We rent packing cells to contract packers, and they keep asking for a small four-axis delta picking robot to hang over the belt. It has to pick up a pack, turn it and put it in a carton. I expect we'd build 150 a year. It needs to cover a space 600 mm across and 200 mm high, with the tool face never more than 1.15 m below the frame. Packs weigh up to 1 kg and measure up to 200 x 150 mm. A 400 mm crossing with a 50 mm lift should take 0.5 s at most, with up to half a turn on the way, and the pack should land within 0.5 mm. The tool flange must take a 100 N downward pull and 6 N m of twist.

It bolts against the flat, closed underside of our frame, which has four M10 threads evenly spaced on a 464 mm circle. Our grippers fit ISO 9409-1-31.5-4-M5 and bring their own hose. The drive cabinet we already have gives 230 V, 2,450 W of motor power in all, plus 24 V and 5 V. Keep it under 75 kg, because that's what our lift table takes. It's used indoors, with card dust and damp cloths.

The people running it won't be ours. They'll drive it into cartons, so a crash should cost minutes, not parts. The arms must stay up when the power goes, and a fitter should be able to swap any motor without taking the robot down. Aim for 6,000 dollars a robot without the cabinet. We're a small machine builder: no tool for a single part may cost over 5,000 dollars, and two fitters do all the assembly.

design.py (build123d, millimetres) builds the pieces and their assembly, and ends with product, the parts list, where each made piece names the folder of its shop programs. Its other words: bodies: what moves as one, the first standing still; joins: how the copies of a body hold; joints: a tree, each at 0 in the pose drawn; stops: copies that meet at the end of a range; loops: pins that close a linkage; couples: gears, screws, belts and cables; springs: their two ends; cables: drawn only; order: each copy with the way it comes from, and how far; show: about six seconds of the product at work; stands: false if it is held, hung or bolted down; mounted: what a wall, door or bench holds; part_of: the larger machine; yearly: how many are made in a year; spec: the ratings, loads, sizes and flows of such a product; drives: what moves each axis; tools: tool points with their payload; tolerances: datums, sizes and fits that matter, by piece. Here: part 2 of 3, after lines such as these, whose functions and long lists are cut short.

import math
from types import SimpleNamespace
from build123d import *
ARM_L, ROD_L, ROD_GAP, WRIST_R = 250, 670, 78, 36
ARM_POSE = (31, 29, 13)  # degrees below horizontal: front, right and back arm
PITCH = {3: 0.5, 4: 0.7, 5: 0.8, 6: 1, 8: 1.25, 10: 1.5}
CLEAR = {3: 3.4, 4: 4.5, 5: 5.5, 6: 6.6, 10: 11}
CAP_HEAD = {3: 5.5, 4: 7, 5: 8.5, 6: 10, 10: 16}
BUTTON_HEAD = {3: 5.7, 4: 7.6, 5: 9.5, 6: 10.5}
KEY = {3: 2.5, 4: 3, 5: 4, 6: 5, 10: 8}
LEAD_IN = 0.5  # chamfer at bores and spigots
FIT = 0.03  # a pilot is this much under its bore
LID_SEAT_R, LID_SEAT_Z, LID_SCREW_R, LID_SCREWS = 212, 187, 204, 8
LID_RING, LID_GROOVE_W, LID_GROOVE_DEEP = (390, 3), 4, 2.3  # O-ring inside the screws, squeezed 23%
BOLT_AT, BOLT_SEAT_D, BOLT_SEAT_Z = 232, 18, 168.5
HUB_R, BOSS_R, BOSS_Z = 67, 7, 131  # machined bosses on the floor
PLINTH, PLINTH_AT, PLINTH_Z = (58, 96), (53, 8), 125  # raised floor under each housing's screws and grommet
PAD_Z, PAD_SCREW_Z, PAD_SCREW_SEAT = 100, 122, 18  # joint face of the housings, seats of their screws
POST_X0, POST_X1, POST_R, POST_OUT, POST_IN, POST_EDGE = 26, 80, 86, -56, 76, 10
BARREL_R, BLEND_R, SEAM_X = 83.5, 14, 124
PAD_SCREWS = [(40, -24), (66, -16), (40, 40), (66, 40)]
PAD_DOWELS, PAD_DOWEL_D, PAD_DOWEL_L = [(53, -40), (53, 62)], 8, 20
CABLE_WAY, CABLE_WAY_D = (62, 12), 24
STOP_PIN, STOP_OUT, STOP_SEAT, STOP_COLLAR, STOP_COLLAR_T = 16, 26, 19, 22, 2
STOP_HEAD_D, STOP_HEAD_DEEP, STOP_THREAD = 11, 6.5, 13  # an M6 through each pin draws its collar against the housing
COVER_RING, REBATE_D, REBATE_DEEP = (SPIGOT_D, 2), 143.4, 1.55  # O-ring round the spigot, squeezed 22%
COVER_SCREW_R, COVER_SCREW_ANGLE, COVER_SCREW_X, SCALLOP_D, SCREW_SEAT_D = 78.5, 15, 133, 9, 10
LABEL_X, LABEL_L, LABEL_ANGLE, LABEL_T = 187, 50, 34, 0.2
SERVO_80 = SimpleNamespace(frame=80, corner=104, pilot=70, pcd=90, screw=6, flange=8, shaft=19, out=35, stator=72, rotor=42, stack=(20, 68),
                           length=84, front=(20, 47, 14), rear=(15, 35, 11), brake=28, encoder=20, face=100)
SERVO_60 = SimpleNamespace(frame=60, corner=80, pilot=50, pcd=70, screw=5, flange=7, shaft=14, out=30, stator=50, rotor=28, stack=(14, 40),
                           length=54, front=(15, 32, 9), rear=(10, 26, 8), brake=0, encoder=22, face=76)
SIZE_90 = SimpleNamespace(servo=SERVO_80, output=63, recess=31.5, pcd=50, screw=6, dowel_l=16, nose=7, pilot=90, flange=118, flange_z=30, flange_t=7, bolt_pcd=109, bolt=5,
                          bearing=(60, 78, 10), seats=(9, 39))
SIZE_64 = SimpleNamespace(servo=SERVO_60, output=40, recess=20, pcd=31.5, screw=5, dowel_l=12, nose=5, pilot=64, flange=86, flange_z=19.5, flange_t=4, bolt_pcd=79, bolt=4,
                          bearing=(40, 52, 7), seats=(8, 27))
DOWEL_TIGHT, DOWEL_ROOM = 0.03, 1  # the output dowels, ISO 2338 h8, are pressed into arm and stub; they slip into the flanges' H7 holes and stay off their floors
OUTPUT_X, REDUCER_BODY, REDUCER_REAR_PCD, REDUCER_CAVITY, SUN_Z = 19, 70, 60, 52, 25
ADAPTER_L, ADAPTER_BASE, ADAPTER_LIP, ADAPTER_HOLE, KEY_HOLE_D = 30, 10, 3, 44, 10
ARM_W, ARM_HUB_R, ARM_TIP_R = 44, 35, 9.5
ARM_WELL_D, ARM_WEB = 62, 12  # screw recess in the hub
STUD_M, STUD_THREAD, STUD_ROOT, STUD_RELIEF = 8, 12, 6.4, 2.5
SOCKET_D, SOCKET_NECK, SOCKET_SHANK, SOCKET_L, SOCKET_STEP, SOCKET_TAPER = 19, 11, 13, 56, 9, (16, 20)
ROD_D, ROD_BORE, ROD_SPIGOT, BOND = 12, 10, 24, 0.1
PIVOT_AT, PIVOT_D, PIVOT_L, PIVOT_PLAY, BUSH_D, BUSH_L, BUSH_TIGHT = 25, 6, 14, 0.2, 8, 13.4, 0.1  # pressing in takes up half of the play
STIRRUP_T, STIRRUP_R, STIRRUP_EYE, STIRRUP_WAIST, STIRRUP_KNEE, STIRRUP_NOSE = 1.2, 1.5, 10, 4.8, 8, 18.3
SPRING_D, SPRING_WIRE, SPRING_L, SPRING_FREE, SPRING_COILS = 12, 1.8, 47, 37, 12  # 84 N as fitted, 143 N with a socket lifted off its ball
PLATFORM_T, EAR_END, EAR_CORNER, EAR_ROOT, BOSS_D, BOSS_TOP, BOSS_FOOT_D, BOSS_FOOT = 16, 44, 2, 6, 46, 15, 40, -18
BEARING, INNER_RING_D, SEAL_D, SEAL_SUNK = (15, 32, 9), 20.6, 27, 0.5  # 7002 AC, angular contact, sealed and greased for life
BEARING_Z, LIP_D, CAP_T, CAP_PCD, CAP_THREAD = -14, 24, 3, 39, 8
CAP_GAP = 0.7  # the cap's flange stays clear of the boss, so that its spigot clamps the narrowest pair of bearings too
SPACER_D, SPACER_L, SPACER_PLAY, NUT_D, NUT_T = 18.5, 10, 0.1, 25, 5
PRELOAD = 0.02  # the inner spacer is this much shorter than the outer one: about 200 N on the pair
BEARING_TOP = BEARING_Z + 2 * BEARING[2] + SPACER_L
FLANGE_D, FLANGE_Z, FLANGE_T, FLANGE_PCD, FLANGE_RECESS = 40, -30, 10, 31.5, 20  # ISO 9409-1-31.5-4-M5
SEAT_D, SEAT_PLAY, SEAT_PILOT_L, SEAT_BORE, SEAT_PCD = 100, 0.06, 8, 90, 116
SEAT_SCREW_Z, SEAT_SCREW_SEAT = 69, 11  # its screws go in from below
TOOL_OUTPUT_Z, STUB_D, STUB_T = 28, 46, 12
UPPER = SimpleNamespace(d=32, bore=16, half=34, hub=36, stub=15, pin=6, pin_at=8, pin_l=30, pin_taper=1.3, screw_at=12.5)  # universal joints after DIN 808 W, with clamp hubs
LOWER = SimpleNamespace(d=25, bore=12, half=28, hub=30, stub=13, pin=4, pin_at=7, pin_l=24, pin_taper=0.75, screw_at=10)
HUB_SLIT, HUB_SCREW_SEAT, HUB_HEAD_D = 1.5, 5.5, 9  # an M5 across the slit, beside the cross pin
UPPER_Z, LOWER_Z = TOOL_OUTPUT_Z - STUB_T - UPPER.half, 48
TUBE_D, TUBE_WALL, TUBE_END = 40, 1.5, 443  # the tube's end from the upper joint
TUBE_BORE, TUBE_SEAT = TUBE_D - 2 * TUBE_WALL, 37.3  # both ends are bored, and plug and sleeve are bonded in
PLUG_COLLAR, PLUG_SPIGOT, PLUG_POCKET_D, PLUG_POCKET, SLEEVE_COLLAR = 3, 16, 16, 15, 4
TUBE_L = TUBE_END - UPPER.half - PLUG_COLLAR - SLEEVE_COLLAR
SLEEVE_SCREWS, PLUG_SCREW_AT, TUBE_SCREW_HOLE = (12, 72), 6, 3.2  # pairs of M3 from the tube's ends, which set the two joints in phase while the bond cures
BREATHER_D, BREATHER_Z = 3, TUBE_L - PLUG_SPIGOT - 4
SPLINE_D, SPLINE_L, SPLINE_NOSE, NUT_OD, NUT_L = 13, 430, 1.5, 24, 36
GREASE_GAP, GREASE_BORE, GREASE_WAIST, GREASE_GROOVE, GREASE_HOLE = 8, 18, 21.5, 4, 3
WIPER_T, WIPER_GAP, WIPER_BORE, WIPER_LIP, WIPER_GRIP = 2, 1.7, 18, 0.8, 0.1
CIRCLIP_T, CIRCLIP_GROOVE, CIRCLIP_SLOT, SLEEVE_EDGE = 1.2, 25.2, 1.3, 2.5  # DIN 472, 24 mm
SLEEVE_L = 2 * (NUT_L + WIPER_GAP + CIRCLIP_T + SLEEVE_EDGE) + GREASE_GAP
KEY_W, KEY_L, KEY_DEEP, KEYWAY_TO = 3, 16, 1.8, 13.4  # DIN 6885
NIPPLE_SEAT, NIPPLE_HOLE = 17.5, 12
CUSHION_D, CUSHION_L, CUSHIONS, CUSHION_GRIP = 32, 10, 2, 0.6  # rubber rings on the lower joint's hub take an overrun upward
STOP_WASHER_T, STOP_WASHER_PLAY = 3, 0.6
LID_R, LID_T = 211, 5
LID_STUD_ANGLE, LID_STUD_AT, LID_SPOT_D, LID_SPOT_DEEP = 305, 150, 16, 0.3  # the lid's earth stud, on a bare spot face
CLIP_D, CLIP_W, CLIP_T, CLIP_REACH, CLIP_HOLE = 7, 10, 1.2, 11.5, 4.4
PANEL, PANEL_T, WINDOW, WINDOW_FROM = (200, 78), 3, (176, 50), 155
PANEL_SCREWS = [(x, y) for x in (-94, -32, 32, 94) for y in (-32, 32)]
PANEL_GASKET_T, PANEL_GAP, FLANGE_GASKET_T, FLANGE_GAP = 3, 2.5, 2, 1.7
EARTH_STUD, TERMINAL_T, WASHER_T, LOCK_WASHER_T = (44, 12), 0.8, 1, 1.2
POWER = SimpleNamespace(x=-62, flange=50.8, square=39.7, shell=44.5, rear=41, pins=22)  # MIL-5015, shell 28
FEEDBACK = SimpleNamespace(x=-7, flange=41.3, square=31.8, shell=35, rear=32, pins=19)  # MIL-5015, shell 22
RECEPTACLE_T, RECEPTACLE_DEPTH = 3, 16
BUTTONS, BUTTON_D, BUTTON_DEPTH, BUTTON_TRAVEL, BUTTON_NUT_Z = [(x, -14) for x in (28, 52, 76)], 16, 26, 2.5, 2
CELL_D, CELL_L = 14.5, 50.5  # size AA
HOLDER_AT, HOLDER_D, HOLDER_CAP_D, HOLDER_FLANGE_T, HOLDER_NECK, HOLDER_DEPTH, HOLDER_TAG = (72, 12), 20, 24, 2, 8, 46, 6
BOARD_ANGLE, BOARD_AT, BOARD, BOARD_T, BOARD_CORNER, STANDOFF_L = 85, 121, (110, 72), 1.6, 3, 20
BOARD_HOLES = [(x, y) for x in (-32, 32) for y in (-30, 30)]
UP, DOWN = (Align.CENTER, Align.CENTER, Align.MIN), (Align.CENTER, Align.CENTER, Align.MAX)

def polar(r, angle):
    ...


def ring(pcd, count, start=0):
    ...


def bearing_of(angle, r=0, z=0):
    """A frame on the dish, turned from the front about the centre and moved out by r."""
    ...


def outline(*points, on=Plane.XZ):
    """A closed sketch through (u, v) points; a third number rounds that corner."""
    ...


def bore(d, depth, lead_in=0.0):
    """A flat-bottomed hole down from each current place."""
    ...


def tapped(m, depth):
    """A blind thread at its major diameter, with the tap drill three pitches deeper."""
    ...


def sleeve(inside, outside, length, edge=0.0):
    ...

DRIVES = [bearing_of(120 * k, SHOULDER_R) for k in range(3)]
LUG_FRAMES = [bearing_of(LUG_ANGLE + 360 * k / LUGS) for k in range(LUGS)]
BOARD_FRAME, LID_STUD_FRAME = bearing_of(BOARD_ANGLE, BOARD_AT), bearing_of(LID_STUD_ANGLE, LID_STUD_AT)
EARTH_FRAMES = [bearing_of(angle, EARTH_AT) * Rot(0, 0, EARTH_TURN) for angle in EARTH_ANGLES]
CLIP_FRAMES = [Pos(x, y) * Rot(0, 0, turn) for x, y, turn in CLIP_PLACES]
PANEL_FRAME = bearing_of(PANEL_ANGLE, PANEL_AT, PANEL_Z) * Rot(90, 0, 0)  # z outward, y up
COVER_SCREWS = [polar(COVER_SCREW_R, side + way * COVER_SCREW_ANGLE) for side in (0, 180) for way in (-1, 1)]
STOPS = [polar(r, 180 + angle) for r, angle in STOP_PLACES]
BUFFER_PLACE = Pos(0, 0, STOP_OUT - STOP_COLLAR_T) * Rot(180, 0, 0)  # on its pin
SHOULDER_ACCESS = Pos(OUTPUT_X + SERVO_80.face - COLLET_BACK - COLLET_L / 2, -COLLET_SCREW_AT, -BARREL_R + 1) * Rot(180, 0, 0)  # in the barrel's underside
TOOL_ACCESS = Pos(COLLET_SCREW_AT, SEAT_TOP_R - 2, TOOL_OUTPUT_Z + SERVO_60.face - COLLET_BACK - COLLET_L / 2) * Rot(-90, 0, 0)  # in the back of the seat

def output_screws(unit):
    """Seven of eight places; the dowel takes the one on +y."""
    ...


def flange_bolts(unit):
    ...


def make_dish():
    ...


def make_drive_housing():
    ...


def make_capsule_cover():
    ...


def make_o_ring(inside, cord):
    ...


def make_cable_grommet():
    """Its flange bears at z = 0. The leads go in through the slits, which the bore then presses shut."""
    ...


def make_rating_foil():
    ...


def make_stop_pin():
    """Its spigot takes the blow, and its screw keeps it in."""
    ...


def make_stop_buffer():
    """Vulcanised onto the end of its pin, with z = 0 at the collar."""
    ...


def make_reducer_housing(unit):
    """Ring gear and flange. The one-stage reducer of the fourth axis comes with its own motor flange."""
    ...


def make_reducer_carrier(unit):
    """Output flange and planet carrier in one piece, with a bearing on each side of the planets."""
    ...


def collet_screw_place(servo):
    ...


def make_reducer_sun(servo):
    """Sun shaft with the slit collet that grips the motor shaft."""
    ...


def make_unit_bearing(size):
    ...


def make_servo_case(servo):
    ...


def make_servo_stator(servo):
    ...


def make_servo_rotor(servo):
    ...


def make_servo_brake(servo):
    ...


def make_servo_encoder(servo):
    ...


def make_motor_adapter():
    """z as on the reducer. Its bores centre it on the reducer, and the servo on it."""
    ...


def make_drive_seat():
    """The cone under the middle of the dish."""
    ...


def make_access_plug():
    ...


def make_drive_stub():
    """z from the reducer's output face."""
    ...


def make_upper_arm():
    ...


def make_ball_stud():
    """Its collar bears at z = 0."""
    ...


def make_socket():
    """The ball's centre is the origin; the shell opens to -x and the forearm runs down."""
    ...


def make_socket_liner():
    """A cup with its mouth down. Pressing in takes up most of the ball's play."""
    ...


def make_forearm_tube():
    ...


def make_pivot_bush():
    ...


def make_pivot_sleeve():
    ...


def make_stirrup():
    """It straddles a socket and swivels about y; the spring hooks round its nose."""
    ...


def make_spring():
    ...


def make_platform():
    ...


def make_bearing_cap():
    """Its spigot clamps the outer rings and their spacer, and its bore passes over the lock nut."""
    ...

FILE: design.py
def make_spindle():
    hub_z, journal, r = LOWER_Z - LOWER.half, BEARING[0] / 2, (LOWER.bore - FIT) / 2
    top, back = hub_z + LOWER.stub, FLANGE_Z + FLANGE_T
    with BuildPart() as spindle:
        revolve(outline((0, FLANGE_Z), (FLANGE_D / 2 - LEAD_IN, FLANGE_Z), (FLANGE_D / 2, FLANGE_Z + LEAD_IN), (FLANGE_D / 2, back - LEAD_IN), (FLANGE_D / 2 - LEAD_IN, back), (SPACER_D / 2, back), (SPACER_D / 2, BEARING_Z),
                        (journal, BEARING_Z), (journal, hub_z - 0.7), (journal - 0.7, hub_z), (r, hub_z), (r, top - LEAD_IN), (r - LEAD_IN, top), (0, top)), Axis.Z)  # M15 x 1 for the lock nut
        with Locations(Pos(0, 0, FLANGE_Z) * Rot(180, 0, 0)):
            bore(FLANGE_RECESS, 3, LEAD_IN)
            with Locations(*ring(FLANGE_PCD, 4, 45), (0, FLANGE_PCD / 2)):  # four M5, and the 5 H7 dowel hole
                bore(5, FLANGE_T)
        with Locations((0, 0, hub_z + LOWER.pin_at)):
            Cylinder(LOWER.pin / 2, LOWER.d, rotation=(0, 90, 0), mode=Mode.SUBTRACT)
    return spindle.part


def make_spindle_spacer():
    """Between the inner rings."""
    return sleeve(BEARING[0] + SPACER_PLAY, SPACER_D, SPACER_L - PRELOAD, 0.2)


def make_bearing_spacer():
    """Between the outer rings."""
    return sleeve(SEAL_D, BEARING[1] - SPACER_PLAY, SPACER_L, 0.3)


def make_lock_nut():
    with BuildPart() as nut:
        add(sleeve(BEARING[0], NUT_D, NUT_T, 0.8))
        with PolarLocations(NUT_D / 2, 4):
            Box(4, 4, NUT_T, align=UP, mode=Mode.SUBTRACT)
    return nut.part


def make_inner_ring():
    return sleeve(BEARING[0], INNER_RING_D, BEARING[2])


def make_outer_ring():
    """With the balls and the two seals, which lie below its faces."""
    with BuildPart() as outer:
        add(sleeve(INNER_RING_D + 0.1, BEARING[1], BEARING[2], 0.3))
        with Locations(Pos(0, 0, BEARING[2]), Rot(180, 0, 0)):
            bore(SEAL_D, SEAL_SUNK)
    return outer.part


# ---------------------------------------------------------------- telescopic shaft

def hub_screw_place(joint):
    return Pos(-HUB_SCREW_SEAT, joint.screw_at, joint.pin_at - joint.half) * Rot(0, -90, 0)


def make_yoke(joint):
    """The joint's centre is the origin; the hub lies below it and the trunnions run along x. The hub is slit from end to end, so that its screw draws it shut."""
    floor, gap, ear = 0.53 * joint.d, 0.56 * joint.d, 0.36 * joint.d
    with BuildPart() as yoke:
        with BuildSketch(Plane.XZ):
            with BuildLine():
                Polyline((0, joint.d / 2), (0, -joint.half), (joint.d / 2 - LEAD_IN, -joint.half), (joint.d / 2, LEAD_IN - joint.half), (joint.d / 2, 0))
                RadiusArc((joint.d / 2, 0), (0, joint.d / 2), -joint.d / 2)
            make_face()
        revolve(axis=Axis.Z)
        with BuildSketch(Plane.YZ):
            Circle(ear / 2)
            Rectangle(ear, floor, align=(Align.CENTER, Align.MAX))
            with Locations((0, -floor)):
                Rectangle(2 * joint.d, joint.half, align=(Align.CENTER, Align.MAX))
        extrude(amount=joint.d, both=True, mode=Mode.INTERSECT)
        Box(gap, joint.d, 2 * floor, mode=Mode.SUBTRACT)
        Cylinder(0.12 * joint.d + 0.02, joint.d, rotation=(0, 90, 0), mode=Mode.SUBTRACT)
        with Locations((0, 0, -joint.half)):
            add(sleeve(joint.bore, joint.hub, joint.half - floor, LEAD_IN))
            Box(HUB_SLIT, joint.hub, joint.half - floor, align=(Align.CENTER, Align.MIN, Align.MIN), mode=Mode.SUBTRACT)
        with Locations(Pos(0, 0, -joint.half) * Rot(180, 0, 0)):
            bore(joint.bore, joint.half - floor, LEAD_IN)
        with Locations((0, 0, joint.pin_at - joint.half)):
            Cylinder(joint.pin / 2, joint.hub + 1, rotation=(0, 90, 0), mode=Mode.SUBTRACT)
        with Locations(hub_screw_place(joint)):
            Cylinder(HUB_HEAD_D / 2, joint.hub, align=UP, mode=Mode.SUBTRACT)
            bore(CLEAR[5], HUB_SCREW_SEAT)
            bore(5, joint.hub)
    return yoke.part


def make_cross(joint):
    with BuildPart() as cross:
        Sphere(0.3 * joint.d)
        Box(0.56 * joint.d - 0.1, 0.56 * joint.d - 0.1, joint.d, mode=Mode.INTERSECT)
        Cylinder(0.12 * joint.d, 0.96 * joint.d, rotation=(0, 90, 0))
        Cylinder(0.12 * joint.d, 0.96 * joint.d, rotation=(90, 0, 0))
    return cross.part


def tube_screws(r, *heights):
    """Pairs of places that look outward along y."""
    return [Pos(0, side * r, z) * Rot(-90 * side, 0, 0) for z in heights for side in (-1, 1)]


def make_tube_plug():
    """z from the end of the joint's hub. The pocket clears the spline shaft when the rubber rings are squeezed to half."""
    top, end, r, spigot = UPPER.stub, -PLUG_COLLAR - PLUG_SPIGOT, (UPPER.bore - FIT) / 2, (TUBE_SEAT - BOND) / 2
    with BuildPart() as plug:
        revolve(outline((0, top), (r - 1, top), (r, top - 1), (r, 0), (TUBE_D / 2, 0), (TUBE_D / 2, -PLUG_COLLAR), (spigot, -PLUG_COLLAR), (spigot, end + LEAD_IN), (spigot - LEAD_IN, end), (0, end)), Axis.Z)
        with Locations(Pos(0, 0, end) * Rot(180, 0, 0)):
            bore(PLUG_POCKET_D, PLUG_POCKET)
        with Locations((0, 0, UPPER.pin_at)):
            Cylinder(UPPER.pin / 2, UPPER.d, rotation=(90, 0, 0), mode=Mode.SUBTRACT)
        with Locations(*tube_screws(spigot, -PLUG_COLLAR - PLUG_SCREW_AT)):
            tapped(3, 7)
    return plug.part


def make_central_tube():
    with BuildPart() as tube:
        add(sleeve(TUBE_BORE, TUBE_D, TUBE_L))
        with Locations((0, 0, TUBE_L)):
            bore(TUBE_SEAT, PLUG_SPIGOT + 1)
        with Locations(Rot(180, 0, 0)):
            bore(TUBE_SEAT, SLEEVE_L - SLEEVE_COLLAR + 1)
        with Locations(Pos(0, TUBE_D / 2, SLEEVE_L / 2 - SLEEVE_COLLAR) * Rot(-90, 0, 0)):
            bore(NIPPLE_HOLE, 6)
        with Locations(Pos(0, TUBE_D / 2, BREATHER_Z) * Rot(-90, 0, 0)):
            bore(BREATHER_D, 6)
        with Locations(*tube_screws(TUBE_D / 2, *SLEEVE_SCREWS, TUBE_L - PLUG_SCREW_AT)):
            bore(TUBE_SCREW_HOLE, 6)
    return tube.part


def make_bush_sleeve():
    """It is bonded into the tube and carries the two ball-spline bushes, which come out downward."""
    r, collar = (TUBE_SEAT - BOND) / 2, TUBE_D / 2
    with BuildPart() as holder:
        revolve(outline((NUT_OD / 2, 0), (collar - LEAD_IN, 0), (collar, LEAD_IN), (collar, SLEEVE_COLLAR), (r, SLEEVE_COLLAR), (r, SLEEVE_L - LEAD_IN), (r - LEAD_IN, SLEEVE_L), (NUT_OD / 2, SLEEVE_L)), Axis.Z)
        with Locations(*tube_screws(r, *[SLEEVE_COLLAR + z for z in SLEEVE_SCREWS])):
            bore(3, r - NUT_OD / 2 + 1)
        with Locations((0, 0, SLEEVE_EDGE), (0, 0, SLEEVE_L - SLEEVE_EDGE - CIRCLIP_SLOT)):
            Cylinder(CIRCLIP_GROOVE / 2, CIRCLIP_SLOT, align=UP, mode=Mode.SUBTRACT)
        Box(KEYWAY_TO, KEY_W, SLEEVE_L, align=(Align.MIN, Align.CENTER, Align.MIN), mode=Mode.SUBTRACT)
        with Locations(Pos(0, NIPPLE_SEAT, SLEEVE_L / 2) * Rot(-90, 0, 0)):
            Cylinder(5, 3, align=UP, mode=Mode.SUBTRACT)
            bore(6, NIPPLE_SEAT)
    return holder.part


def make_grease_ring():
    """Its groove leads the grease from the nipple to the hole, however it is turned."""
    low, high = (GREASE_GAP - GREASE_GROOVE) / 2, (GREASE_GAP + GREASE_GROOVE) / 2
    with BuildPart() as spacer:
        add(sleeve(GREASE_BORE, NUT_OD - 0.2, GREASE_GAP, 0.3))
        revolve(outline((GREASE_WAIST / 2, low), (NUT_OD, low), (NUT_OD, high), (GREASE_WAIST / 2, high)), Axis.Z, mode=Mode.SUBTRACT)
        with Locations(Pos(0, NUT_OD / 2, GREASE_GAP / 2) * Rot(-90, 0, 0)):
            bore(GREASE_HOLE, NUT_OD / 2)
    return spacer.part


def spline_section(play):
    """A round shaft with two ball grooves."""
    with BuildSketch() as section:
        Circle(SPLINE_D / 2 + play)
        with Locations((0, SPLINE_D / 2 + 0.3), (0, -SPLINE_D / 2 - 0.3)):
            Circle(1.6 - play, mode=Mode.SUBTRACT)
    return section.sketch


def make_spline_shaft():
    """z from its lower end, which is ground to suit the joint. Its nose leads it into the wipers and bushes."""
    stub, r = (LOWER.bore - FIT) / 2, SPLINE_D / 2
    with BuildPart() as shaft:
        extrude(spline_section(0), SPLINE_L)
        revolve(outline((0, 0), (stub - LEAD_IN, 0), (stub, LEAD_IN), (stub, LOWER.stub), (r + SPLINE_NOSE, LOWER.stub), (r + SPLINE_NOSE, SPLINE_L - 2 * SPLINE_NOSE), (r - SPLINE_NOSE, SPLINE_L),
                        (0, SPLINE_L)), Axis.Z, mode=Mode.INTERSECT)
        with Locations((0, 0, LOWER.stub - LOWER.pin_at)):
            Cylinder(LOWER.pin / 2, LOWER.d, rotation=(90, 0, 0), mode=Mode.SUBTRACT)
    return shaft.part


def make_spline_bush():
    with BuildPart() as bush:
        Cylinder((NUT_OD - 0.01) / 2, NUT_L, align=UP)
        chamfer(bush.edges().filter_by(GeomType.CIRCLE), LEAD_IN)
        extrude(spline_section(0.02), NUT_L, mode=Mode.SUBTRACT)
        with BuildSketch(Plane.YZ.offset(NUT_OD / 2 - KEY_DEEP)):
            with Locations((0, NUT_L / 2)):
                SlotOverall(KEY_L, KEY_W, rotation=90)
        extrude(amount=KEY_W, mode=Mode.SUBTRACT)
    return bush.part


def make_key():
    with BuildPart() as key:
        with BuildSketch():
            SlotOverall(KEY_L, KEY_W)
        extrude(amount=KEY_W)
        chamfer(key.edges().group_by(Axis.Z)[0] + key.edges().group_by(Axis.Z)[-1], 0.2)
    return key.part


def make_wiper():
    """A clamped rim with a thin lip. Its tongues close the shaft's grooves and the sleeve's keyway."""
    with BuildPart() as wiper:
        with BuildSketch():
            Circle(NUT_OD / 2)
            Rectangle(KEYWAY_TO, KEY_W, align=(Align.MIN, Align.CENTER))
        extrude(amount=WIPER_T)
        extrude(spline_section(-WIPER_GRIP), WIPER_T, mode=Mode.SUBTRACT)
        with Locations((0, 0, WIPER_T)):
            bore(WIPER_BORE, WIPER_T - WIPER_LIP)
    return wiper.part


def make_circlip():
    outer = CIRCLIP_GROOVE / 2
    with BuildPart() as clip:
        with BuildSketch():
            Circle(outer)
            with Locations((0, -0.5)):
                Circle(outer - 2.1, mode=Mode.SUBTRACT)
            with Locations(*[polar(outer - 2.4, angle) for angle in (-63, -117)]):
                Circle(2)
                Circle(1, mode=Mode.SUBTRACT)
            Rectangle(5.2, 2 * outer, align=(Align.CENTER, Align.MAX), mode=Mode.SUBTRACT)
        extrude(amount=CIRCLIP_T)
    return clip.part


def make_stop_washer():
    """It spreads the blow of the sleeve's end over the rubber."""
    return sleeve(SPLINE_D + STOP_WASHER_PLAY, CUSHION_D, STOP_WASHER_T)


def make_telescope_buffer():
    """It is stretched over the spline shaft."""
    return sleeve(SPLINE_D - CUSHION_GRIP, CUSHION_D, CUSHION_L)


def make_grease_nipple():
    with BuildPart() as nipple:
        revolve(outline((0, -5.5), (2.4, -5.5), (3, -4.9), (3, 3), (2.45, 4.4), (2.45, 5.8), (3.25, 6.8), (3.25, 7.9), (1.6, 10.5), (0, 10.5)), Axis.Z)
        with BuildSketch():
            RegularPolygon(3.5, 6, major_radius=False, rotation=30)
        extrude(amount=3)
        with Locations((0, 0, 3)):
            bore(2.5, 8.5)
    return nipple.part


# ---------------------------------------------------------------- lid and electrics

def make_lid():
    with BuildPart() as lid:
        with BuildSketch():
            Circle(LID_R)
            with Locations(*ring(2 * LID_SCREW_R, LID_SCREWS), LID_STUD_FRAME):
                Circle(CLEAR[5] / 2, mode=Mode.SUBTRACT)
        extrude(amount=LID_T)
        with Locations(LID_STUD_FRAME * Rot(180, 0, 0)):
            bore(LID_SPOT_D, LID_SPOT_DEEP)
    return lid.part


def panel_plan():
    with BuildSketch() as plan:
        RectangleRounded(*PANEL, 6)
        with Locations(*PANEL_SCREWS):
            Circle(CLEAR[4] / 2, mode=Mode.SUBTRACT)
    return plan.sketch


def make_plate_gasket():
    with BuildPart() as gasket:
        with BuildSketch():
            add(panel_plan())
            RectangleRounded(*WINDOW, 6, mode=Mode.SUBTRACT)
        extrude(amount=PANEL_GASKET_T)
    return gasket.part


def flange_screws(socket):
    return [(socket.x + x * socket.square / 2, y * socket.square / 2) for x in (-1, 1) for y in (-1, 1)]


def make_connector_plate():
    with BuildPart() as plate:
        with BuildSketch():
            add(panel_plan())
            with Locations(EARTH_STUD):
                Circle(CLEAR[5] / 2, mode=Mode.SUBTRACT)
            for socket in (POWER, FEEDBACK):
                with Locations((socket.x, 0)):
                    Circle(socket.rear / 2 + 0.5, mode=Mode.SUBTRACT)
                with Locations(*flange_screws(socket)):
                    Circle(1.5, mode=Mode.SUBTRACT)
            with Locations(*BUTTONS):
                Circle(BUTTON_D / 2 + 0.15, mode=Mode.SUBTRACT)
            with Locations(HOLDER_AT):
                Circle(HOLDER_D / 2 + 0.15, mode=Mode.SUBTRACT)
        extrude(amount=PANEL_T)
    return plate.part


def make_receptacle_gasket():
    with BuildPart() as gasket:
        with BuildSketch():
            with Locations((FEEDBACK.x, 0)):
                Rectangle(FEEDBACK.flange, FEEDBACK.square, align=(Align.MAX, Align.CENTER))
            for socket in (POWER, FEEDBACK):
                with Locations((socket.x, 0)):
                    RectangleRounded(socket.flange, socket.flange, 4)
                    Circle(socket.rear / 2, mode=Mode.SUBTRACT)
                with Locations(*flange_screws(socket)):
                    Circle(CLEAR[3] / 2, mode=Mode.SUBTRACT)
        extrude(amount=FLANGE_GASKET_T)
    return gasket.part


def make_receptacle(socket):
    with BuildPart() as receptacle:
        with BuildSketch():
            RectangleRounded(socket.flange, socket.flange, 4)
            with GridLocations(socket.square, socket.square, 2, 2):
                Circle(CLEAR[3] / 2, mode=Mode.SUBTRACT)
        extrude(amount=RECEPTACLE_T)
        Cylinder(socket.shell / 2, 19, align=UP)
        Cylinder(socket.rear / 2, RECEPTACLE_DEPTH, align=DOWN)
        with Locations((0, 0, 19)):
            bore(socket.shell - 5, 13)
        with Locations((0, socket.shell / 2 - 3, 6)):
            Box(2.5, 3, 12, align=UP)  # polarising key
        with Locations(*[(x, y, 6) for x, y in [(0, 0), *ring(socket.shell * 0.3, 6), *ring(socket.shell * 0.6, socket.pins - 7)]]):
            Cylinder(0.8, 8, align=UP)
    return receptacle.part


def make_button_body():
    with BuildPart() as body:
        revolve(outline((0, -BUTTON_DEPTH), (7, -BUTTON_DEPTH), (7, -15), (BUTTON_D / 2, -15), (BUTTON_D / 2, 0), (9, 0), (9, 1.2), (8.2, 2), (6.1, 2), (6.1, -0.6 - BUTTON_TRAVEL), (0, -0.6 - BUTTON_TRAVEL)), Axis.Z)
        with Locations(*[(x, 0, -BUTTON_DEPTH) for x in (-4, 0, 4)]):
            Box(0.5, 2.8, 7, align=DOWN)
    return body.part


def make_button():
    with BuildPart() as button:
        revolve(outline((0, -0.5), (6, -0.5), (6, 2.3, 0.25), (0, 2.3)), Axis.Z)
    return button.part


def make_button_nut():
    with BuildPart() as nut:
        with BuildSketch(Plane.XY.offset(-BUTTON_NUT_Z)):
            RegularPolygon(9, 6, major_radius=False)
            Circle(BUTTON_D / 2 + 0.04, mode=Mode.SUBTRACT)
        extrude(amount=-3)
    return nut.part


def make_cell_holder():
    """A barrel with a flange, which bears at z = 0, and two solder tags."""
    r, flange = HOLDER_D / 2, HOLDER_CAP_D / 2
    with BuildPart() as holder:
        revolve(outline((0, -HOLDER_DEPTH), (r - 1, -HOLDER_DEPTH), (r - 1, -13), (r, -12), (r, 0), (flange, 0), (flange, HOLDER_FLANGE_T), (r, HOLDER_FLANGE_T), (r, HOLDER_NECK), (0, HOLDER_NECK)), Axis.Z)
        with Locations((0, 0, HOLDER_NECK)):
            bore(CELL_D + 0.5, CELL_L - 3)
        with Locations(*[(x, 0, -HOLDER_DEPTH) for x in (-4, 4)]):
            Box(0.5, 2.8, HOLDER_TAG, align=DOWN)
    return holder.part


def make_cell_cap():
    with BuildPart() as cap:
        revolve(outline((HOLDER_D / 2, HOLDER_FLANGE_T), (HOLDER_CAP_D / 2, HOLDER_FLANGE_T), (HOLDER_CAP_D / 2, HOLDER_NECK + 5, 1), (0, HOLDER_NECK + 5), (0, HOLDER_NECK + 3), (HOLDER_D / 2, HOLDER_NECK + 3)), Axis.Z)
    return cap.part


def make_cell_holder_nut():
    with BuildPart() as nut:
        with BuildSketch():
            RegularPolygon(HOLDER_CAP_D / 2, 6, major_radius=False)
            Circle(HOLDER_D / 2, mode=Mode.SUBTRACT)
        extrude(amount=-4)
    return nut.part


def make_encoder_cell():
    with BuildPart() as cell:
        Cylinder(CELL_D / 2, CELL_L - 1, align=UP)
        Cylinder(2.5, CELL_L, align=UP)
    return cell.part


def make_brake_board():
    with BuildPart() as board:
        with BuildSketch():
            RectangleRounded(*BOARD, BOARD_CORNER)
            with Locations(*BOARD_HOLES):
                Circle(1.6, mode=Mode.SUBTRACT)
        extrude(amount=BOARD_T)
    return board.part


def make_standoff():
    with BuildPart() as standoff:
        Cylinder(3.245, STANDOFF_L, align=UP)
        chamfer(standoff.edges().filter_by(GeomType.CIRCLE), 0.44)
        with BuildSketch():
            RegularPolygon(2.75, 6, major_radius=False, rotation=30)
        extrude(amount=STANDOFF_L, mode=Mode.INTERSECT)
        revolve(outline((0, 0), (1.175, 0), (1.175, -0.75), (1.5, -0.75), (1.5, -5.7), (1.2, -6), (0, -6)), Axis.Z)
        with Locations((0, 0, STANDOFF_L)):
            bore(3, 6)
    return standoff.part


def make_earth_terminal():
    with BuildPart() as terminal:
        with BuildSketch():
            Circle(4.75)
            Rectangle(7.1, 3.4, align=(Align.MIN, Align.CENTER))
            Circle(2.65, mode=Mode.SUBTRACT)
        extrude(amount=TERMINAL_T)
        with BuildSketch(Plane.YZ.offset(6.5)):
            with Locations((0, 2)):
                Circle(2)
                Circle(1.2, mode=Mode.SUBTRACT)
        extrude(amount=4.8)
    return terminal.part


def make_terminal_sleeve():
    with BuildPart() as cover:
        with BuildSketch(Plane.YZ.offset(7.3)):
            with Locations((0, 2)):
                Circle(2.45)
                Circle(2.03, mode=Mode.SUBTRACT)
        extrude(amount=10.5)
        fillet(cover.edges().group_by(Axis.X)[-1].sort_by(SortBy.RADIUS)[-1], 0.2)
    return cover.part


def make_cable_clip():
    """A P-clip, drawn shut by its screw at the origin; the lead runs along y."""
    r = CLIP_D / 2 + CLIP_T
    with BuildPart() as clip:
        with BuildSketch(Plane.XZ):
            with Locations((-CLIP_REACH, 0)):
                Rectangle(CLIP_REACH + CLIP_W / 2, 2 * CLIP_T, align=(Align.MIN, Align.MIN))
            with Locations((-CLIP_REACH, r)):
                Circle(r)
                Circle(CLIP_D / 2, mode=Mode.SUBTRACT)
        extrude(amount=CLIP_W / 2, both=True)
        fillet(clip.edges().filter_by(Axis.Z).group_by(Axis.X)[-1], 0.4 * CLIP_W)
        Cylinder(CLIP_HOLE / 2, 2 * CLIP_T, align=UP, mode=Mode.SUBTRACT)
    return clip.part


# ---------------------------------------------------------------- standard fasteners

def screw(m, length, head, key, depth):
    """A hexagon socket screw: head is its half section, and it bears at z = 0."""
    tip = min(0.12 * m, 0.6)
    with BuildPart() as part:
        revolve(outline((0, -length), (m / 2 - tip, -length), (m / 2, tip - length), *head, (0, head[-1][1])), Axis.Z)
        with BuildSketch(Plane.XY.offset(head[-1][1])):
            RegularPolygon(key / 2, 6, major_radius=False)
        extrude(amount=-depth, mode=Mode.SUBTRACT)
    return part.part


def make_cap_screw(m, length):
    r = CAP_HEAD[m] / 2
    return screw(m, length, [(m / 2, 0), (r, 0), (r, 0.9 * m), (r - 0.09 * m, m)], KEY[m], 0.55 * m)


def make_button_screw(m, length):
    r = BUTTON_HEAD[m] / 2
    return screw(m, length, [(m / 2, 0), (r, 0), (r, 0.08 * m), (0.9 * r, 0.22 * m), (0.41 * r, 0.55 * m)], KEY[m - 1] if m > 3 else 2, 0.33 * m)


def make_earth_nut():
    with BuildPart() as nut:
        add(sleeve(5, 9.2, 4.7, 0.5))
        with BuildSketch():
            RegularPolygon(4, 6, major_radius=False)
        extrude(amount=4.7, mode=Mode.INTERSECT)
    return nut.part


def make_lock_washer():
    with BuildPart() as washer:
        add(sleeve(5.1, 9.2, LOCK_WASHER_T))
        Box(0.8, 9.2, LOCK_WASHER_T, align=(Align.CENTER, Align.MIN, Align.MIN), mode=Mode.SUBTRACT)
    return washer.part


def make_dowel(d, length):
    with BuildPart() as dowel:
        Cylinder(d / 2, length, align=UP)
        chamfer(dowel.edges().filter_by(GeomType.CIRCLE), d / 10)
    return dowel.part


def make_spring_pin(joint):
    with BuildPart() as pin:
        Cylinder(joint.pin / 2, joint.pin_l, align=DOWN)
        chamfer(pin.edges().filter_by(GeomType.CIRCLE), joint.pin_taper, 0.1 * joint.pin)
        bore(0.6 * joint.pin, joint.pin_l)
        Box(0.12 * joint.pin, joint.pin, joint.pin_l, align=(Align.CENTER, Align.MAX, Align.MAX), mode=Mode.SUBTRACT)
    return pin.part


# ---------------------------------------------------------------- the pose

def frame(origin, x, z):
    return Plane(origin, x_dir=x, z_dir=z).location


def way(place, x=0, y=0, z=0):
    """A direction of a frame, in the room."""
    return (place * Pos(x, y, z)).position - place.position


def at(place, x=0, y=0, z=0):
    return list((place * Pos(x, y, z)).position)


def platform_centre(angles):
    """The point that lies one forearm from all three elbows, each taken in by the wrist's radius."""
    a, b, c = ((drive * Rot(angle, 0, 0) * Pos(0, -ARM_L)).position + way(drive, y=WRIST_R) for drive, angle in zip(DRIVES, angles))
    u, v = b - a, c - a
    normal = u.cross(v)
    middle = a + (normal.cross(u) * v.dot(v) + v.cross(normal) * u.dot(u)) / (2 * normal.dot(normal))
    return middle - normal.normalized() * math.sqrt(ROD_L**2 - (middle - a).length ** 2)

def shoulder_angles(centre):
    """The angles of the three arms that bring the platform to a point."""
    wrists = [(drive.inverse() * Pos(centre)).position - Vector(0, WRIST_R) for drive in DRIVES]
    return [math.degrees(math.atan2(-w.Z, -w.Y) - math.acos((w.dot(w) + ARM_L**2 - ROD_L**2) / (2 * ARM_L * math.hypot(w.Y, w.Z)))) for w in wrists]


FLIP, ALONG_X, ALONG_Y = Rot(180, 0, 0), Plane.YZ.location, Rot(-90, 0, 0)
BASE = Pos(0, 0, -platform_centre(ARM_POSE).Z - FLANGE_Z)  # the tool flange is at the height of the belt
HOUSINGS = [BASE * drive for drive in DRIVES]
SHAFTS = [housing * ALONG_X for housing in HOUSINGS]  # z along the shoulder axis, y up
REDUCERS = [shaft * Pos(0, 0, OUTPUT_X) * Rot(0, 0, 180) for shaft in SHAFTS]  # the collet screw looks down
MOTORS = [reducer * Pos(0, 0, SERVO_80.face) * Rot(0, 0, -90) for reducer in REDUCERS]  # x up
ARMS = [housing * Rot(angle, 0, 0) for housing, angle in zip(HOUSINGS, ARM_POSE)]
OUTPUTS = [arm * ALONG_X * Pos(0, 0, OUTPUT_X) for arm in ARMS]
PLATFORM = BASE * Pos(platform_centre(ARM_POSE))
CROSS_BARS = [(arm * Pos(0, -ARM_L), PLATFORM * bearing_of(120 * k, WRIST_R)) for k, arm in enumerate(ARMS)]  # elbow and wrist
STUDS = [[bar * Rot(0, 90 * side, 0) * Pos(0, 0, ARM_W / 2) for side in (-1, 1)] for pair in CROSS_BARS for bar in pair]
RODS, SOCKETS, STIRRUPS, SPRINGS, OUTWARD = [], [], [], [], []
for elbow, wrist in CROSS_BARS:
    across, along = way(elbow, x=1), (elbow.position - wrist.position) / ROD_L
    normal = along.cross(across).normalized()
    OUTWARD.append(-normal)
    for side in (-1, 1):
        RODS.append(rod := frame(elbow.position + across * (side * ROD_GAP / 2), normal.cross(along) * side, along))
        SOCKETS += [rod, rod * Pos(0, 0, -ROD_L) * FLIP]
        STIRRUPS += [frame(at(socket, z=-PIVOT_AT), across * -side, across.cross(normal)) for socket in SOCKETS[-2:]]
    SPRINGS += [stirrup * Pos((ROD_GAP - SPRING_L) / 2, 0) * Rot(0, 90, 0) for stirrup in STIRRUPS[-4:-2]]

TOOL_REDUCER = BASE * Pos(0, 0, TOOL_OUTPUT_Z)
TOOL_MOTOR = TOOL_REDUCER * Pos(0, 0, SERVO_60.face) * Rot(0, 0, -90)
UPPER_JOINT, LOWER_JOINT = BASE * Pos(0, 0, UPPER_Z), PLATFORM * Pos(0, 0, LOWER_Z)
SHAFT_L = (UPPER_JOINT.position - LOWER_JOINT.position).length
SHAFT_WAY = (UPPER_JOINT.position - LOWER_JOINT.position) / SHAFT_L
TRUNNION = SHAFT_WAY.cross(Vector(1, 0, 0)).normalized()  # both joints have it, so they are in phase
TUBE = frame(UPPER_JOINT.position, TRUNNION.cross(SHAFT_WAY), SHAFT_WAY)
SPLINE = TUBE * Pos(0, 0, -SHAFT_L)
SLEEVE = TUBE * Pos(0, 0, -TUBE_END)
TUBE_FOOT = SLEEVE * Pos(0, 0, SLEEVE_COLLAR)
SPLINE_FOOT = LOWER.half - LOWER.stub
BUSH_Z = [(SLEEVE_L - GREASE_GAP) / 2 - NUT_L, (SLEEVE_L + GREASE_GAP) / 2]
STOP_WASHER_Z = LOWER.half + CUSHIONS * CUSHION_L
STROKE = (TUBE_END + STOP_WASHER_Z + STOP_WASHER_T - SHAFT_L, TUBE_END + SPLINE_FOOT + SPLINE_L - SHAFT_L)  # the sleeve meets the washer; the shaft leaves the sleeve
YOKES = [(UPPER_JOINT * FLIP, UPPER), (TUBE * Rot(0, 0, 90), UPPER), (SPLINE * Rot(0, 0, 90) * FLIP, LOWER), (LOWER_JOINT, LOWER)]
HUB_SCREWS = [place * hub_screw_place(joint) for place, joint in YOKES]
BOARD_PLACE = BASE * BOARD_FRAME * Pos(0, 0, BOSS_Z + STANDOFF_L)
PANEL_TOP = BASE * PANEL_FRAME * Pos(0, 0, PANEL_GAP + PANEL_T)
PANEL_OUT, HOLDER = way(PANEL_TOP, z=1), PANEL_TOP * Pos(*HOLDER_AT)
DISH_EARTHS, CLIPS = ([BASE * place * Pos(0, 0, BOSS_Z) for place in frames] for frames in (EARTH_FRAMES, CLIP_FRAMES))
STUD_EARTHS = [PANEL_TOP * Pos(*EARTH_STUD, -PANEL_T) * FLIP * Rot(0, 0, 180), BASE * LID_STUD_FRAME * Pos(0, 0, LID_SEAT_Z + LID_SPOT_DEEP) * FLIP]  # inside the connector plate and the lid
TERMINALS = DISH_EARTHS + [place * Pos(0, 0, WASHER_T) for place in STUD_EARTHS]
STOP_ENDS = [shaft * Pos(x, y, POST_X0 - STOP_OUT) for shaft in SHAFTS for x, y in STOPS]
NUT_Z = BEARING_TOP - PRELOAD

if __name__ == "__main__":
    housing, cover, cover_ring, adapter, buffer, grommet = make_drive_housing(), make_capsule_cover(), make_o_ring(*COVER_RING), make_motor_adapter(), make_stop_buffer(), make_cable_grommet()
    arm, stud, socket, liner, rod_tube = make_upper_arm(), make_ball_stud(), make_socket(), make_socket_liner(), make_forearm_tube()
    bush, pivot, stirrup, spring = make_pivot_bush(), make_pivot_sleeve(), make_stirrup(), make_spring()
    ring_gear, carrier, sun = make_reducer_housing(SIZE_90), make_reducer_carrier(SIZE_90), make_reducer_sun(SERVO_80)
    case, stator, rotor, brake, encoder = (make(SERVO_80) for make in (make_servo_case, make_servo_stator, make_servo_rotor, make_servo_brake, make_servo_encoder))
    output_bearing, tool_bearing, front_bearing, rear_bearing = (make_unit_bearing(size) for size in (SIZE_90.bearing, SIZE_64.bearing, SERVO_80.front, SERVO_80.rear))
    upper_yoke, lower_yoke, inner_ring, outer_ring = make_yoke(UPPER), make_yoke(LOWER), make_inner_ring(), make_outer_ring()
    spline_bush, key, wiper, circlip, upper_pin, lower_pin = make_spline_bush(), make_key(), make_wiper(), make_circlip(), make_spring_pin(UPPER), make_spring_pin(LOWER)
    button_body, button, button_nut, standoff, cushion, access_plug = make_button_body(), make_button(), make_button_nut(), make_standoff(), make_telescope_buffer(), make_access_plug()
    terminal, terminal_sleeve, lock_washer, earth_washer, earth_nut, clip = make_earth_terminal(), make_terminal_sleeve(), make_lock_washer(), sleeve(5.3, 10, WASHER_T), make_earth_nut(), make_cable_clip()
    m3x10, m4x16, m5x12, m5x16, m5x20, m6x20, m6x45, m6x50, m10x40, m10x45 = (make_cap_screw(*size) for size in ((3, 10), (4, 16), (5, 12), (5, 16), (5, 20), (6, 20), (6, 45), (6, 50), (10, 40), (10, 45)))
    round_m3x6, round_m3x8, round_m4x6, round_m4x10, round_m4x14, round_m5x16 = (make_button_screw(*size) for size in ((3, 6), (3, 8), (4, 6), (4, 10), (4, 14), (5, 16)))
    pad_dowel, output_dowel, stop_pin = make_dowel(PAD_DOWEL_D, PAD_DOWEL_L), make_dowel(SIZE_90.screw, SIZE_90.dowel_l), make_stop_pin()
    assembly = Compound(children=[
        BASE * make_dish(),  # Dish-1
        *[BASE * lug * Pos(0, -BOLT_AT, BOLT_SEAT_Z) * FLIP * m10x45 for lug in LUG_FRAMES],  # Ceiling bolt
        *[place * housing for place in HOUSINGS],  # Drive housing
        *[place * Pos(x, y, PAD_Z - PAD_DOWEL_L / 2) * pad_dowel for place in HOUSINGS for x, y in PAD_DOWELS],  # Housing dowel
        *[place * Pos(x, y, PAD_SCREW_Z) * m10x40 for place in HOUSINGS for x, y in PAD_SCREWS],  # Housing screw
        *[place * ring_gear for place in REDUCERS],  # Shoulder reducer housing
        *[place * carrier for place in OUTPUTS],  # Shoulder reducer carrier
        *[place * sun for place in REDUCERS],  # Shoulder reducer sun
        *[place * Pos(0, 0, z) * output_bearing for place in REDUCERS for z in SIZE_90.seats],  # Shoulder output bearing
        *[place * collet_screw_place(SERVO_80) * m5x16 for place in REDUCERS],  # Collet screw
        TOOL_REDUCER * collet_screw_place(SERVO_60) * m5x16,  # Collet screw-4
        *[place * Pos(x, y, SIZE_90.flange_z + SIZE_90.flange_t) * m5x20 for place in REDUCERS for x, y in flange_bolts(SIZE_90)],  # Reducer screw
        *[TOOL_REDUCER * Pos(x, y, SIZE_64.flange_z + SIZE_64.flange_t) * m4x16 for x, y in flange_bolts(SIZE_64)],  # Tool reducer screw
        *[place * Pos(0, 0, -1.5) * access_plug for place in [*[housing * SHOULDER_ACCESS for housing in HOUSINGS], BASE * TOOL_ACCESS]],  # Access plug
        *[place * adapter for place in REDUCERS],  # Motor adapter
        *[place * Pos(x, y, ADAPTER_BASE - ADAPTER_L) * m5x20 for place in MOTORS for x, y in ring(REDUCER_REAR_PCD, 4, 45)],  # Adapter screw
        *[place * case for place in MOTORS],  # Shoulder motor case
        *[place * stator for place in MOTORS],  # Shoulder motor stator
        *[place * rotor for place in MOTORS],  # Shoulder motor rotor
        *[place * Pos(0, 0, -1) * front_bearing for place in MOTORS],  # Shoulder motor front bearing
        *[place * Pos(0, 0, SERVO_80.length - SERVO_80.rear[2]) * rear_bearing for place in MOTORS],  # Shoulder motor rear bearing
        *[place * brake for place in MOTORS],  # Shoulder motor brake
        *[place * encoder for place in MOTORS],  # Shoulder motor encoder
        *[place * Pos(x, y, SERVO_80.flange) * m6x20 for place in MOTORS for x, y in ring(SERVO_80.pcd, 4, 45)],  # Motor screw
        *[place * Pos(*CABLE_WAY, PLINTH_Z) * grommet for place in HOUSINGS],  # Cable grommet
        *[place * Pos(0, 0, SEAM_X + REBATE_DEEP / 2) * cover_ring for place in SHAFTS],  # Cover O-ring
        *[place * cover for place in SHAFTS],  # Capsule cover
        *[place * Pos(x, y, COVER_SCREW_X) * m5x20 for place in SHAFTS for x, y in COVER_SCREWS],  # Cover screw
        SHAFTS[0] * Rot(0, 0, 180 - LABEL_ANGLE / 2) * make_rating_foil(),  # Rating foil-1
        *[place * stop_pin for place in STOP_ENDS],  # Stop pin
        *[place * BUFFER_PLACE * buffer for place in STOP_ENDS],  # Stop buffer
        *[place * Pos(0, 0, STOP_HEAD_DEEP) * FLIP * m6x50 for place in STOP_ENDS],  # Stop screw
        *[place * arm for place in ARMS],  # Upper arm
        *[place * Pos(0, SIZE_90.pcd / 2, -SIZE_90.dowel_l / 2 - DOWEL_ROOM) * output_dowel for place in OUTPUTS],  # Output dowel
        *[place * Pos(x, y, -ARM_WEB) * FLIP * m6x20 for place in OUTPUTS for x, y in output_screws(SIZE_90)],  # Arm screw
        *[place * stud for pair in STUDS for place in pair],  # Ball stud
        *[place * Pos(0, 0, SOCKET_L - ROD_L) * rod_tube for place in RODS],  # Forearm tube
        *[place * socket for place in SOCKETS],  # Socket
        *[place * Rot(0, 90, 0) * liner for place in SOCKETS],  # Socket liner
        *[place * Pos(0, -BUSH_L / 2, -PIVOT_AT) * ALONG_Y * bush for place in SOCKETS],  # Pivot bush
        *[place * Pos(0, -PIVOT_L / 2) * ALONG_Y * pivot for place in STIRRUPS],  # Pivot sleeve
        *[place * stirrup for place in STIRRUPS],  # Stirrup
        *[place * Rot(turn, 0, 0) * Pos(0, 0, PIVOT_L / 2 + STIRRUP_T) * round_m4x6 for place in STIRRUPS for turn in (-90, 90)],  # Stirrup screw
        *[place * spring for place in SPRINGS],  # Spring
        PLATFORM * make_platform(),  # Platform-1
        *[PLATFORM * Pos(0, 0, z) * outer_ring for z in (BEARING_Z, BEARING_TOP - BEARING[2])],  # Spindle bearing outer ring
        *[PLATFORM * Pos(0, 0, z) * inner_ring for z in (BEARING_Z, NUT_Z - BEARING[2])],  # Spindle bearing inner ring
        PLATFORM * Pos(0, 0, BEARING_Z + BEARING[2]) * make_bearing_spacer(),  # Bearing spacer-1
        PLATFORM * make_bearing_cap(),  # Bearing cap-1
        *[PLATFORM * Pos(x, y, BOSS_TOP + CAP_GAP + CAP_T) * m3x10 for x, y in ring(CAP_PCD, 3, 30)],  # Bearing cap screw
        PLATFORM * make_spindle(),  # Tool spindle-1
        PLATFORM * Pos(0, 0, BEARING_Z + BEARING[2]) * make_spindle_spacer(),  # Spindle spacer-1
        PLATFORM * Pos(0, 0, NUT_Z) * make_lock_nut(),  # Lock nut-1
        BASE * make_drive_seat(),  # Drive seat-1
        *[BASE * Pos(x, y, SEAT_SCREW_Z) * FLIP * m6x45 for x, y in ring(SEAT_PCD, 4, 45)],  # Seat screw
        TOOL_REDUCER * make_reducer_housing(SIZE_64),  # Tool reducer housing-1
        TOOL_REDUCER * make_reducer_carrier(SIZE_64),  # Tool reducer carrier-1
        TOOL_REDUCER * make_reducer_sun(SERVO_60),  # Tool reducer sun-1
        *[TOOL_REDUCER * Pos(0, 0, z) * tool_bearing for z in SIZE_64.seats],  # Tool output bearing
        TOOL_MOTOR * make_servo_case(SERVO_60),  # Tool motor case-1
        TOOL_MOTOR * make_servo_stator(SERVO_60),  # Tool motor stator-1
        TOOL_MOTOR * make_servo_rotor(SERVO_60),  # Tool motor rotor-1
        TOOL_MOTOR * Pos(0, 0, -1) * make_unit_bearing(SERVO_60.front),  # Tool motor front bearing-1
        TOOL_MOTOR * Pos(0, 0, SERVO_60.length - SERVO_60.rear[2]) * make_unit_bearing(SERVO_60.rear),  # Tool motor rear bearing-1
        TOOL_MOTOR * make_servo_encoder(SERVO_60),  # Tool motor encoder-1
        *[TOOL_MOTOR * Pos(x, y, SERVO_60.flange) * m5x16 for x, y in ring(SERVO_60.pcd, 4, 45)],  # Tool motor screw
        TOOL_REDUCER * make_drive_stub(),  # Drive stub-1
        TOOL_REDUCER * Pos(0, SIZE_64.pcd / 2, -SIZE_64.dowel_l / 2 - DOWEL_ROOM) * make_dowel(SIZE_64.screw, SIZE_64.dowel_l),  # Stub dowel-1
        *[TOOL_REDUCER * Pos(x, y, 5.5 - STUB_T) * FLIP * m5x16 for x, y in output_screws(SIZE_64)],  # Stub screw
        *[place * upper_yoke for place, joint in YOKES if joint is UPPER],  # Upper joint yoke
        frame(UPPER_JOINT.position, (1, 0, 0), Vector(1, 0, 0).cross(TRUNNION)) * make_cross(UPPER),  # Upper joint cross-1
        UPPER_JOINT * Pos(0, 0, UPPER.half - UPPER.pin_at) * Rot(0, 90, 0) * Pos(0, 0, UPPER.pin_l / 2) * upper_pin,  # Upper cross pin-1
        TUBE * Pos(0, 0, UPPER.pin_at - UPPER.half) * ALONG_Y * Pos(0, 0, UPPER.pin_l / 2) * upper_pin,  # Upper cross pin-2
        TUBE * Pos(0, 0, -UPPER.half) * make_tube_plug(),  # Tube plug-1
        TUBE_FOOT * make_central_tube(),  # Central tube-1
        *[TUBE_FOOT * place * round_m3x6 for place in tube_screws(TUBE_D / 2, *SLEEVE_SCREWS, TUBE_L - PLUG_SCREW_AT)],  # Tube screw
        SLEEVE * make_bush_sleeve(),  # Bush sleeve-1
        *[SLEEVE * Pos(0, 0, z) * spline_bush for z in BUSH_Z],  # Spline bush
        *[SLEEVE * Pos(NUT_OD / 2 - KEY_DEEP, 0, z + NUT_L / 2) * Rot(0, 90, 0) * key for z in BUSH_Z],  # Bush key
        SLEEVE * Pos(0, 0, BUSH_Z[0] + NUT_L) * make_grease_ring(),  # Grease ring-1
        *[SLEEVE * Pos(0, 0, z) * turn * Pos(0, 0, (WIPER_GAP - WIPER_T) / 2) * wiper for z, turn in ((BUSH_Z[0], FLIP), (BUSH_Z[1] + NUT_L, Pos()))],  # Wiper
        *[SLEEVE * Pos(0, 0, z) * circlip for z in (SLEEVE_EDGE, SLEEVE_L - SLEEVE_EDGE - CIRCLIP_T)],  # Circlip
        SLEEVE * Pos(0, NIPPLE_SEAT, SLEEVE_L / 2) * ALONG_Y * make_grease_nipple(),  # Grease nipple-1
        SPLINE * Pos(0, 0, SPLINE_FOOT) * make_spline_shaft(),  # Spline shaft-1
        *[SPLINE * Pos(0, 0, LOWER.half + k * CUSHION_L) * cushion for k in range(CUSHIONS)],  # Telescope buffer
        SPLINE * Pos(0, 0, STOP_WASHER_Z) * make_stop_washer(),  # Stop washer-1
        *[place * lower_yoke for place, joint in YOKES if joint is LOWER],  # Lower joint yoke
        frame(LOWER_JOINT.position, (1, 0, 0), Vector(1, 0, 0).cross(TRUNNION)) * make_cross(LOWER),  # Lower joint cross-1
        SPLINE * Pos(0, 0, LOWER.half - LOWER.pin_at) * ALONG_Y * Pos(0, 0, LOWER.pin_l / 2) * lower_pin,  # Lower cross pin-1
        LOWER_JOINT * Pos(0, 0, LOWER.pin_at - LOWER.half) * Rot(0, 90, 0) * Pos(0, 0, LOWER.pin_l / 2) * lower_pin,  # Lower cross pin-2
        *[place * m5x16 for place in HUB_SCREWS],  # Hub screw
        *[BOARD_PLACE * Pos(x, y, -STANDOFF_L) * standoff for x, y in BOARD_HOLES],  # Standoff
        BOARD_PLACE * make_brake_board(),  # Brake board-1
        *[BOARD_PLACE * Pos(x, y, BOARD_T) * round_m3x6 for x, y in BOARD_HOLES],  # Board screw
        *[place * terminal for place in TERMINALS],  # Earth terminal
        *[place * terminal_sleeve for place in TERMINALS],  # Terminal sleeve
        *[place * Pos(0, 0, TERMINAL_T) * lock_washer for place in TERMINALS],  # Lock washer
        *[place * Pos(0, 0, TERMINAL_T + LOCK_WASHER_T) * m5x12 for place in DISH_EARTHS],  # Earth screw
        *[place * FLIP * Pos(0, 0, wall) * round_m5x16 for place, wall in zip(STUD_EARTHS, (PANEL_T, LID_T - LID_SPOT_DEEP))],  # Earth stud
        *[place * earth_washer for place in STUD_EARTHS],  # Earth washer
        *[place * Pos(0, 0, WASHER_T + TERMINAL_T + LOCK_WASHER_T) * earth_nut for place in STUD_EARTHS],  # Earth nut
        *[place * clip for place in CLIPS],  # Cable clip
        *[place * Pos(0, 0, 2 * CLIP_T) * round_m4x10 for place in CLIPS],  # Clip screw
        BASE * Pos(0, 0, LID_SEAT_Z - LID_GROOVE_DEEP / 2) * make_o_ring(*LID_RING),  # Lid O-ring-1
        BASE * Pos(0, 0, LID_SEAT_Z) * make_lid(),  # Lid-1
        *[BASE * Pos(x, y, LID_SEAT_Z + LID_T) * round_m5x16 for x, y in ring(2 * LID_SCREW_R, LID_SCREWS)],  # Lid screw
        PANEL_TOP * Pos(0, 0, -PANEL_T - (PANEL_GASKET_T + PANEL_GAP) / 2) * make_plate_gasket(),  # Plate gasket-1
        PANEL_TOP * Pos(0, 0, -PANEL_T) * make_connector_plate(),  # Connector plate-1
        *[PANEL_TOP * Pos(x, y) * round_m4x14 for x, y in PANEL_SCREWS],  # Plate screw
        PANEL_TOP * Pos(0, 0, (FLANGE_GAP - FLANGE_GASKET_T) / 2) * make_receptacle_gasket(),  # Receptacle gasket-1
        PANEL_TOP * Pos(POWER.x, 0, FLANGE_GAP) * make_receptacle(POWER),  # Power receptacle-1
        PANEL_TOP * Pos(FEEDBACK.x, 0, FLANGE_GAP) * make_receptacle(FEEDBACK),  # Feedback receptacle-1
        *[PANEL_TOP * Pos(x, y, FLANGE_GAP + RECEPTACLE_T) * round_m3x8 for x, y in flange_screws(POWER) + flange_screws(FEEDBACK)],  # Receptacle screw
        *[PANEL_TOP * Pos(x, y) * button_body for x, y in BUTTONS],  # Release switch
        *[PANEL_TOP * Pos(x, y) * button for x, y in BUTTONS],  # Release button
        *[PANEL_TOP * Pos(x, y, BUTTON_NUT_Z - PANEL_T) * button_nut for x, y in BUTTONS],  # Release switch nut
        HOLDER * make_cell_holder(),  # Cell holder-1
        HOLDER * Pos(0, 0, -PANEL_T) * make_cell_holder_nut(),  # Cell holder nut-1
        HOLDER * Pos(0, 0, HOLDER_NECK + 3 - CELL_L) * make_encoder_cell(),  # Encoder cell-1
        HOLDER * make_cell_cap(),  # Cell holder cap-1
    ])


# ---------------------------------------------------------------- the product

def copies(name, first, count=1):
    return [f"{name}-{first + k}" for k in range(count)]


def of(name, k, each=1):
    """The copies of a piece that belong to unit k."""
    return copies(name, each * k + 1, each)


def made(name, material, finish, **more):
    return {name: {"folder": name.lower().replace(" ", "_"), "material": material, "finish": finish, **more}}


def bought(name, what, material=None, finish=None, grams=None, **more):
    return {name: {key: value for key, value in dict(bought=what, material=material, finish=finish, grams=grams, **more).items() if value is not None}}


def thread(m, start, end, male=False, pitch=None):
    return {"male": male, "d": m, "pitch": pitch or PITCH[m], "from": list(start), "to": list(end)}


def threads(m, places, top, foot):
    return [thread(m, (x, y, top), (x, y, foot)) for x, y in places]


def sealing_screw(name, m, length, grams):
    return bought(name, f"sealing button head screw M{m} x {length}, O-ring under the head, A2", "stainless steel 304", STAINLESS, grams, threads=[thread(m, (0, 0, 0), (0, 0, -length), True)])


def reducer_pieces(prefix, what, unit, grams):
    servo, collet = unit.servo, collet_screw_place(unit.servo)
    pcd, top = (servo.pcd, servo.face) if unit is SIZE_64 else (REDUCER_REAR_PCD, servo.face - ADAPTER_L)
    return (bought(f"{prefix} reducer housing", what, "alloy steel 42CrMo4", "blackened steel", grams[0], threads=threads(5, ring(pcd, 4, 45), top, top - 12))
            | bought(f"{prefix} reducer carrier", what, "alloy steel 42CrMo4", "bright steel", grams[1], threads=threads(unit.screw, output_screws(unit), 0, 11))
            | bought(f"{prefix} reducer sun", what, "alloy steel 42CrMo4", "bright steel", grams[2], threads=[thread(5, at(collet, z=-5.75), at(collet, z=-19))])
            | bought(f"{prefix} output bearing", what, "bearing steel 100Cr6", "bright steel", grams[3]))


def servo_pieces(prefix, what, grams):
    looks = {"case": ("aluminium", "black paint"), "stator": ("electrical steel", "copper"), "rotor": ("steel", "bright steel"), "front bearing": ("bearing steel 100Cr6", "bright steel"),
             "rear bearing": ("bearing steel 100Cr6", "bright steel"), "encoder": ("PBT-GF30", "#b02020 plastic"), "brake": ("steel", "dark grey paint")}
    return {name: entry for (part, look), g in zip(looks.items(), grams) for name, entry in bought(f"{prefix} motor {part}", what, *look, g).items()}


def hub_thread(joint):
    place = hub_screw_place(joint)
    return [thread(5, at(place, z=-HUB_SCREW_SEAT - HUB_SLIT / 2), at(place, z=-HUB_SCREW_SEAT - math.sqrt((joint.hub / 2) ** 2 - joint.screw_at**2)))]


def put(names, side=None, travel=40, **more):
    return {"put": [names] if isinstance(names, str) else names, **({"from": list(side), "travel": travel} if side is not None else {}), **more}


def hinge(name, on, moves, place, axis, span=None, **more):
    return {"name": name, "type": "hinge", "on": on, "moves": moves, "at": at(place), "axis": list(axis), **({"range": list(span)} if span else {}), **more}


WHITE, ALUMINIUM, STAINLESS, BLACK, ANODISED = "#e6e6e6 paint", "aluminium", "stainless steel", "blackened steel", "#1c1c1c anodised"
ABOVE, BELOW = Vector(0, 0, 1), Vector(0, 0, -1)
UPPER_NAME, LOWER_NAME = (f"universal joint after DIN 808 W {joint.bore} x {joint.d} x {2 * joint.half}, sealed needle bearings greased for life, slit clamp hubs {joint.hub} across, cross-drilled"
                          for joint in (UPPER, LOWER))
BEARING_NAME = "angular contact ball bearing 7002 AC 2RS, 15 x 32 x 9, 25 degrees, flush-ground for pairing, C0 3.25 kN"
SPLINE_NAME, SWITCH_NAME = f"ball spline 13 mm, shaft {SPLINE_L} long with machined ends, two bushes 24 x 36", "panel push button 16 mm, momentary, flush, 3 A, sealed from the front"
TERMINAL_NAME, HOLDER_NAME = "crimp ring terminal M5, blue, 1.5-2.5 mm2", "panel holder for one AA cell, M20 x 1, sealed screw cap"
MOTOR_PARTS = ["case", "stator", "rotor", "front bearing", "rear bearing", "encoder"]
SIDES = ("left", "right")

pieces = {
    **made("Dish", "aluminium A356", WHITE), **made("Drive housing", "aluminium A356", WHITE), **made("Capsule cover", "aluminium A356", WHITE),
    **made("Cable grommet", "rubber NBR", "black rubber"), **made("Motor adapter", "aluminium 6061-T6", ALUMINIUM), **made("Stop buffer", "rubber NBR", "#dcdcdc rubber"),
    **made("Stop pin", "steel C45", "zinc steel"), **made("Upper arm", "aluminium 6061-T6", WHITE),
    **made("Ball stud", "stainless steel 420", STAINLESS, threads=[thread(STUD_M, (0, 0, -STUD_RELIEF), (0, 0, -STUD_THREAD), True)]),
    **made("Socket", "aluminium 7075-T6", ALUMINIUM), **made("Socket liner", "acetal (POM)", "white plastic"), **made("Pivot bush", "acetal (POM)", "white plastic"),
    **made("Pivot sleeve", "stainless steel 303", STAINLESS), **made("Stirrup", "stainless steel 304", STAINLESS), **made("Spring", "spring steel", "zinc steel"),
    **made("Platform", "aluminium 6061-T6", ALUMINIUM), **made("Bearing cap", "aluminium 6061-T6", ALUMINIUM), **made("Spindle spacer", "stainless steel 303", STAINLESS),
    **made("Tool spindle", "stainless steel 303", STAINLESS), **made("Drive seat", "aluminium 6061-T6", WHITE), **made("Drive stub", "steel C45", BLACK),
    **made("Tube plug", "aluminium 6061-T6", ANODISED), **made("Central tube", "aluminium 6061-T6", ANODISED),
    **made("Bush sleeve", "aluminium 6061-T6", ANODISED), **made("Grease ring", "aluminium 6061-T6", ALUMINIUM), **made("Wiper", "rubber NBR", "black rubber"),
    **made("Bearing spacer", "stainless steel 303", STAINLESS), **made("Stop washer", "stainless steel 304", STAINLESS), **made("Telescope buffer", "rubber NBR", "#dcdcdc rubber"),
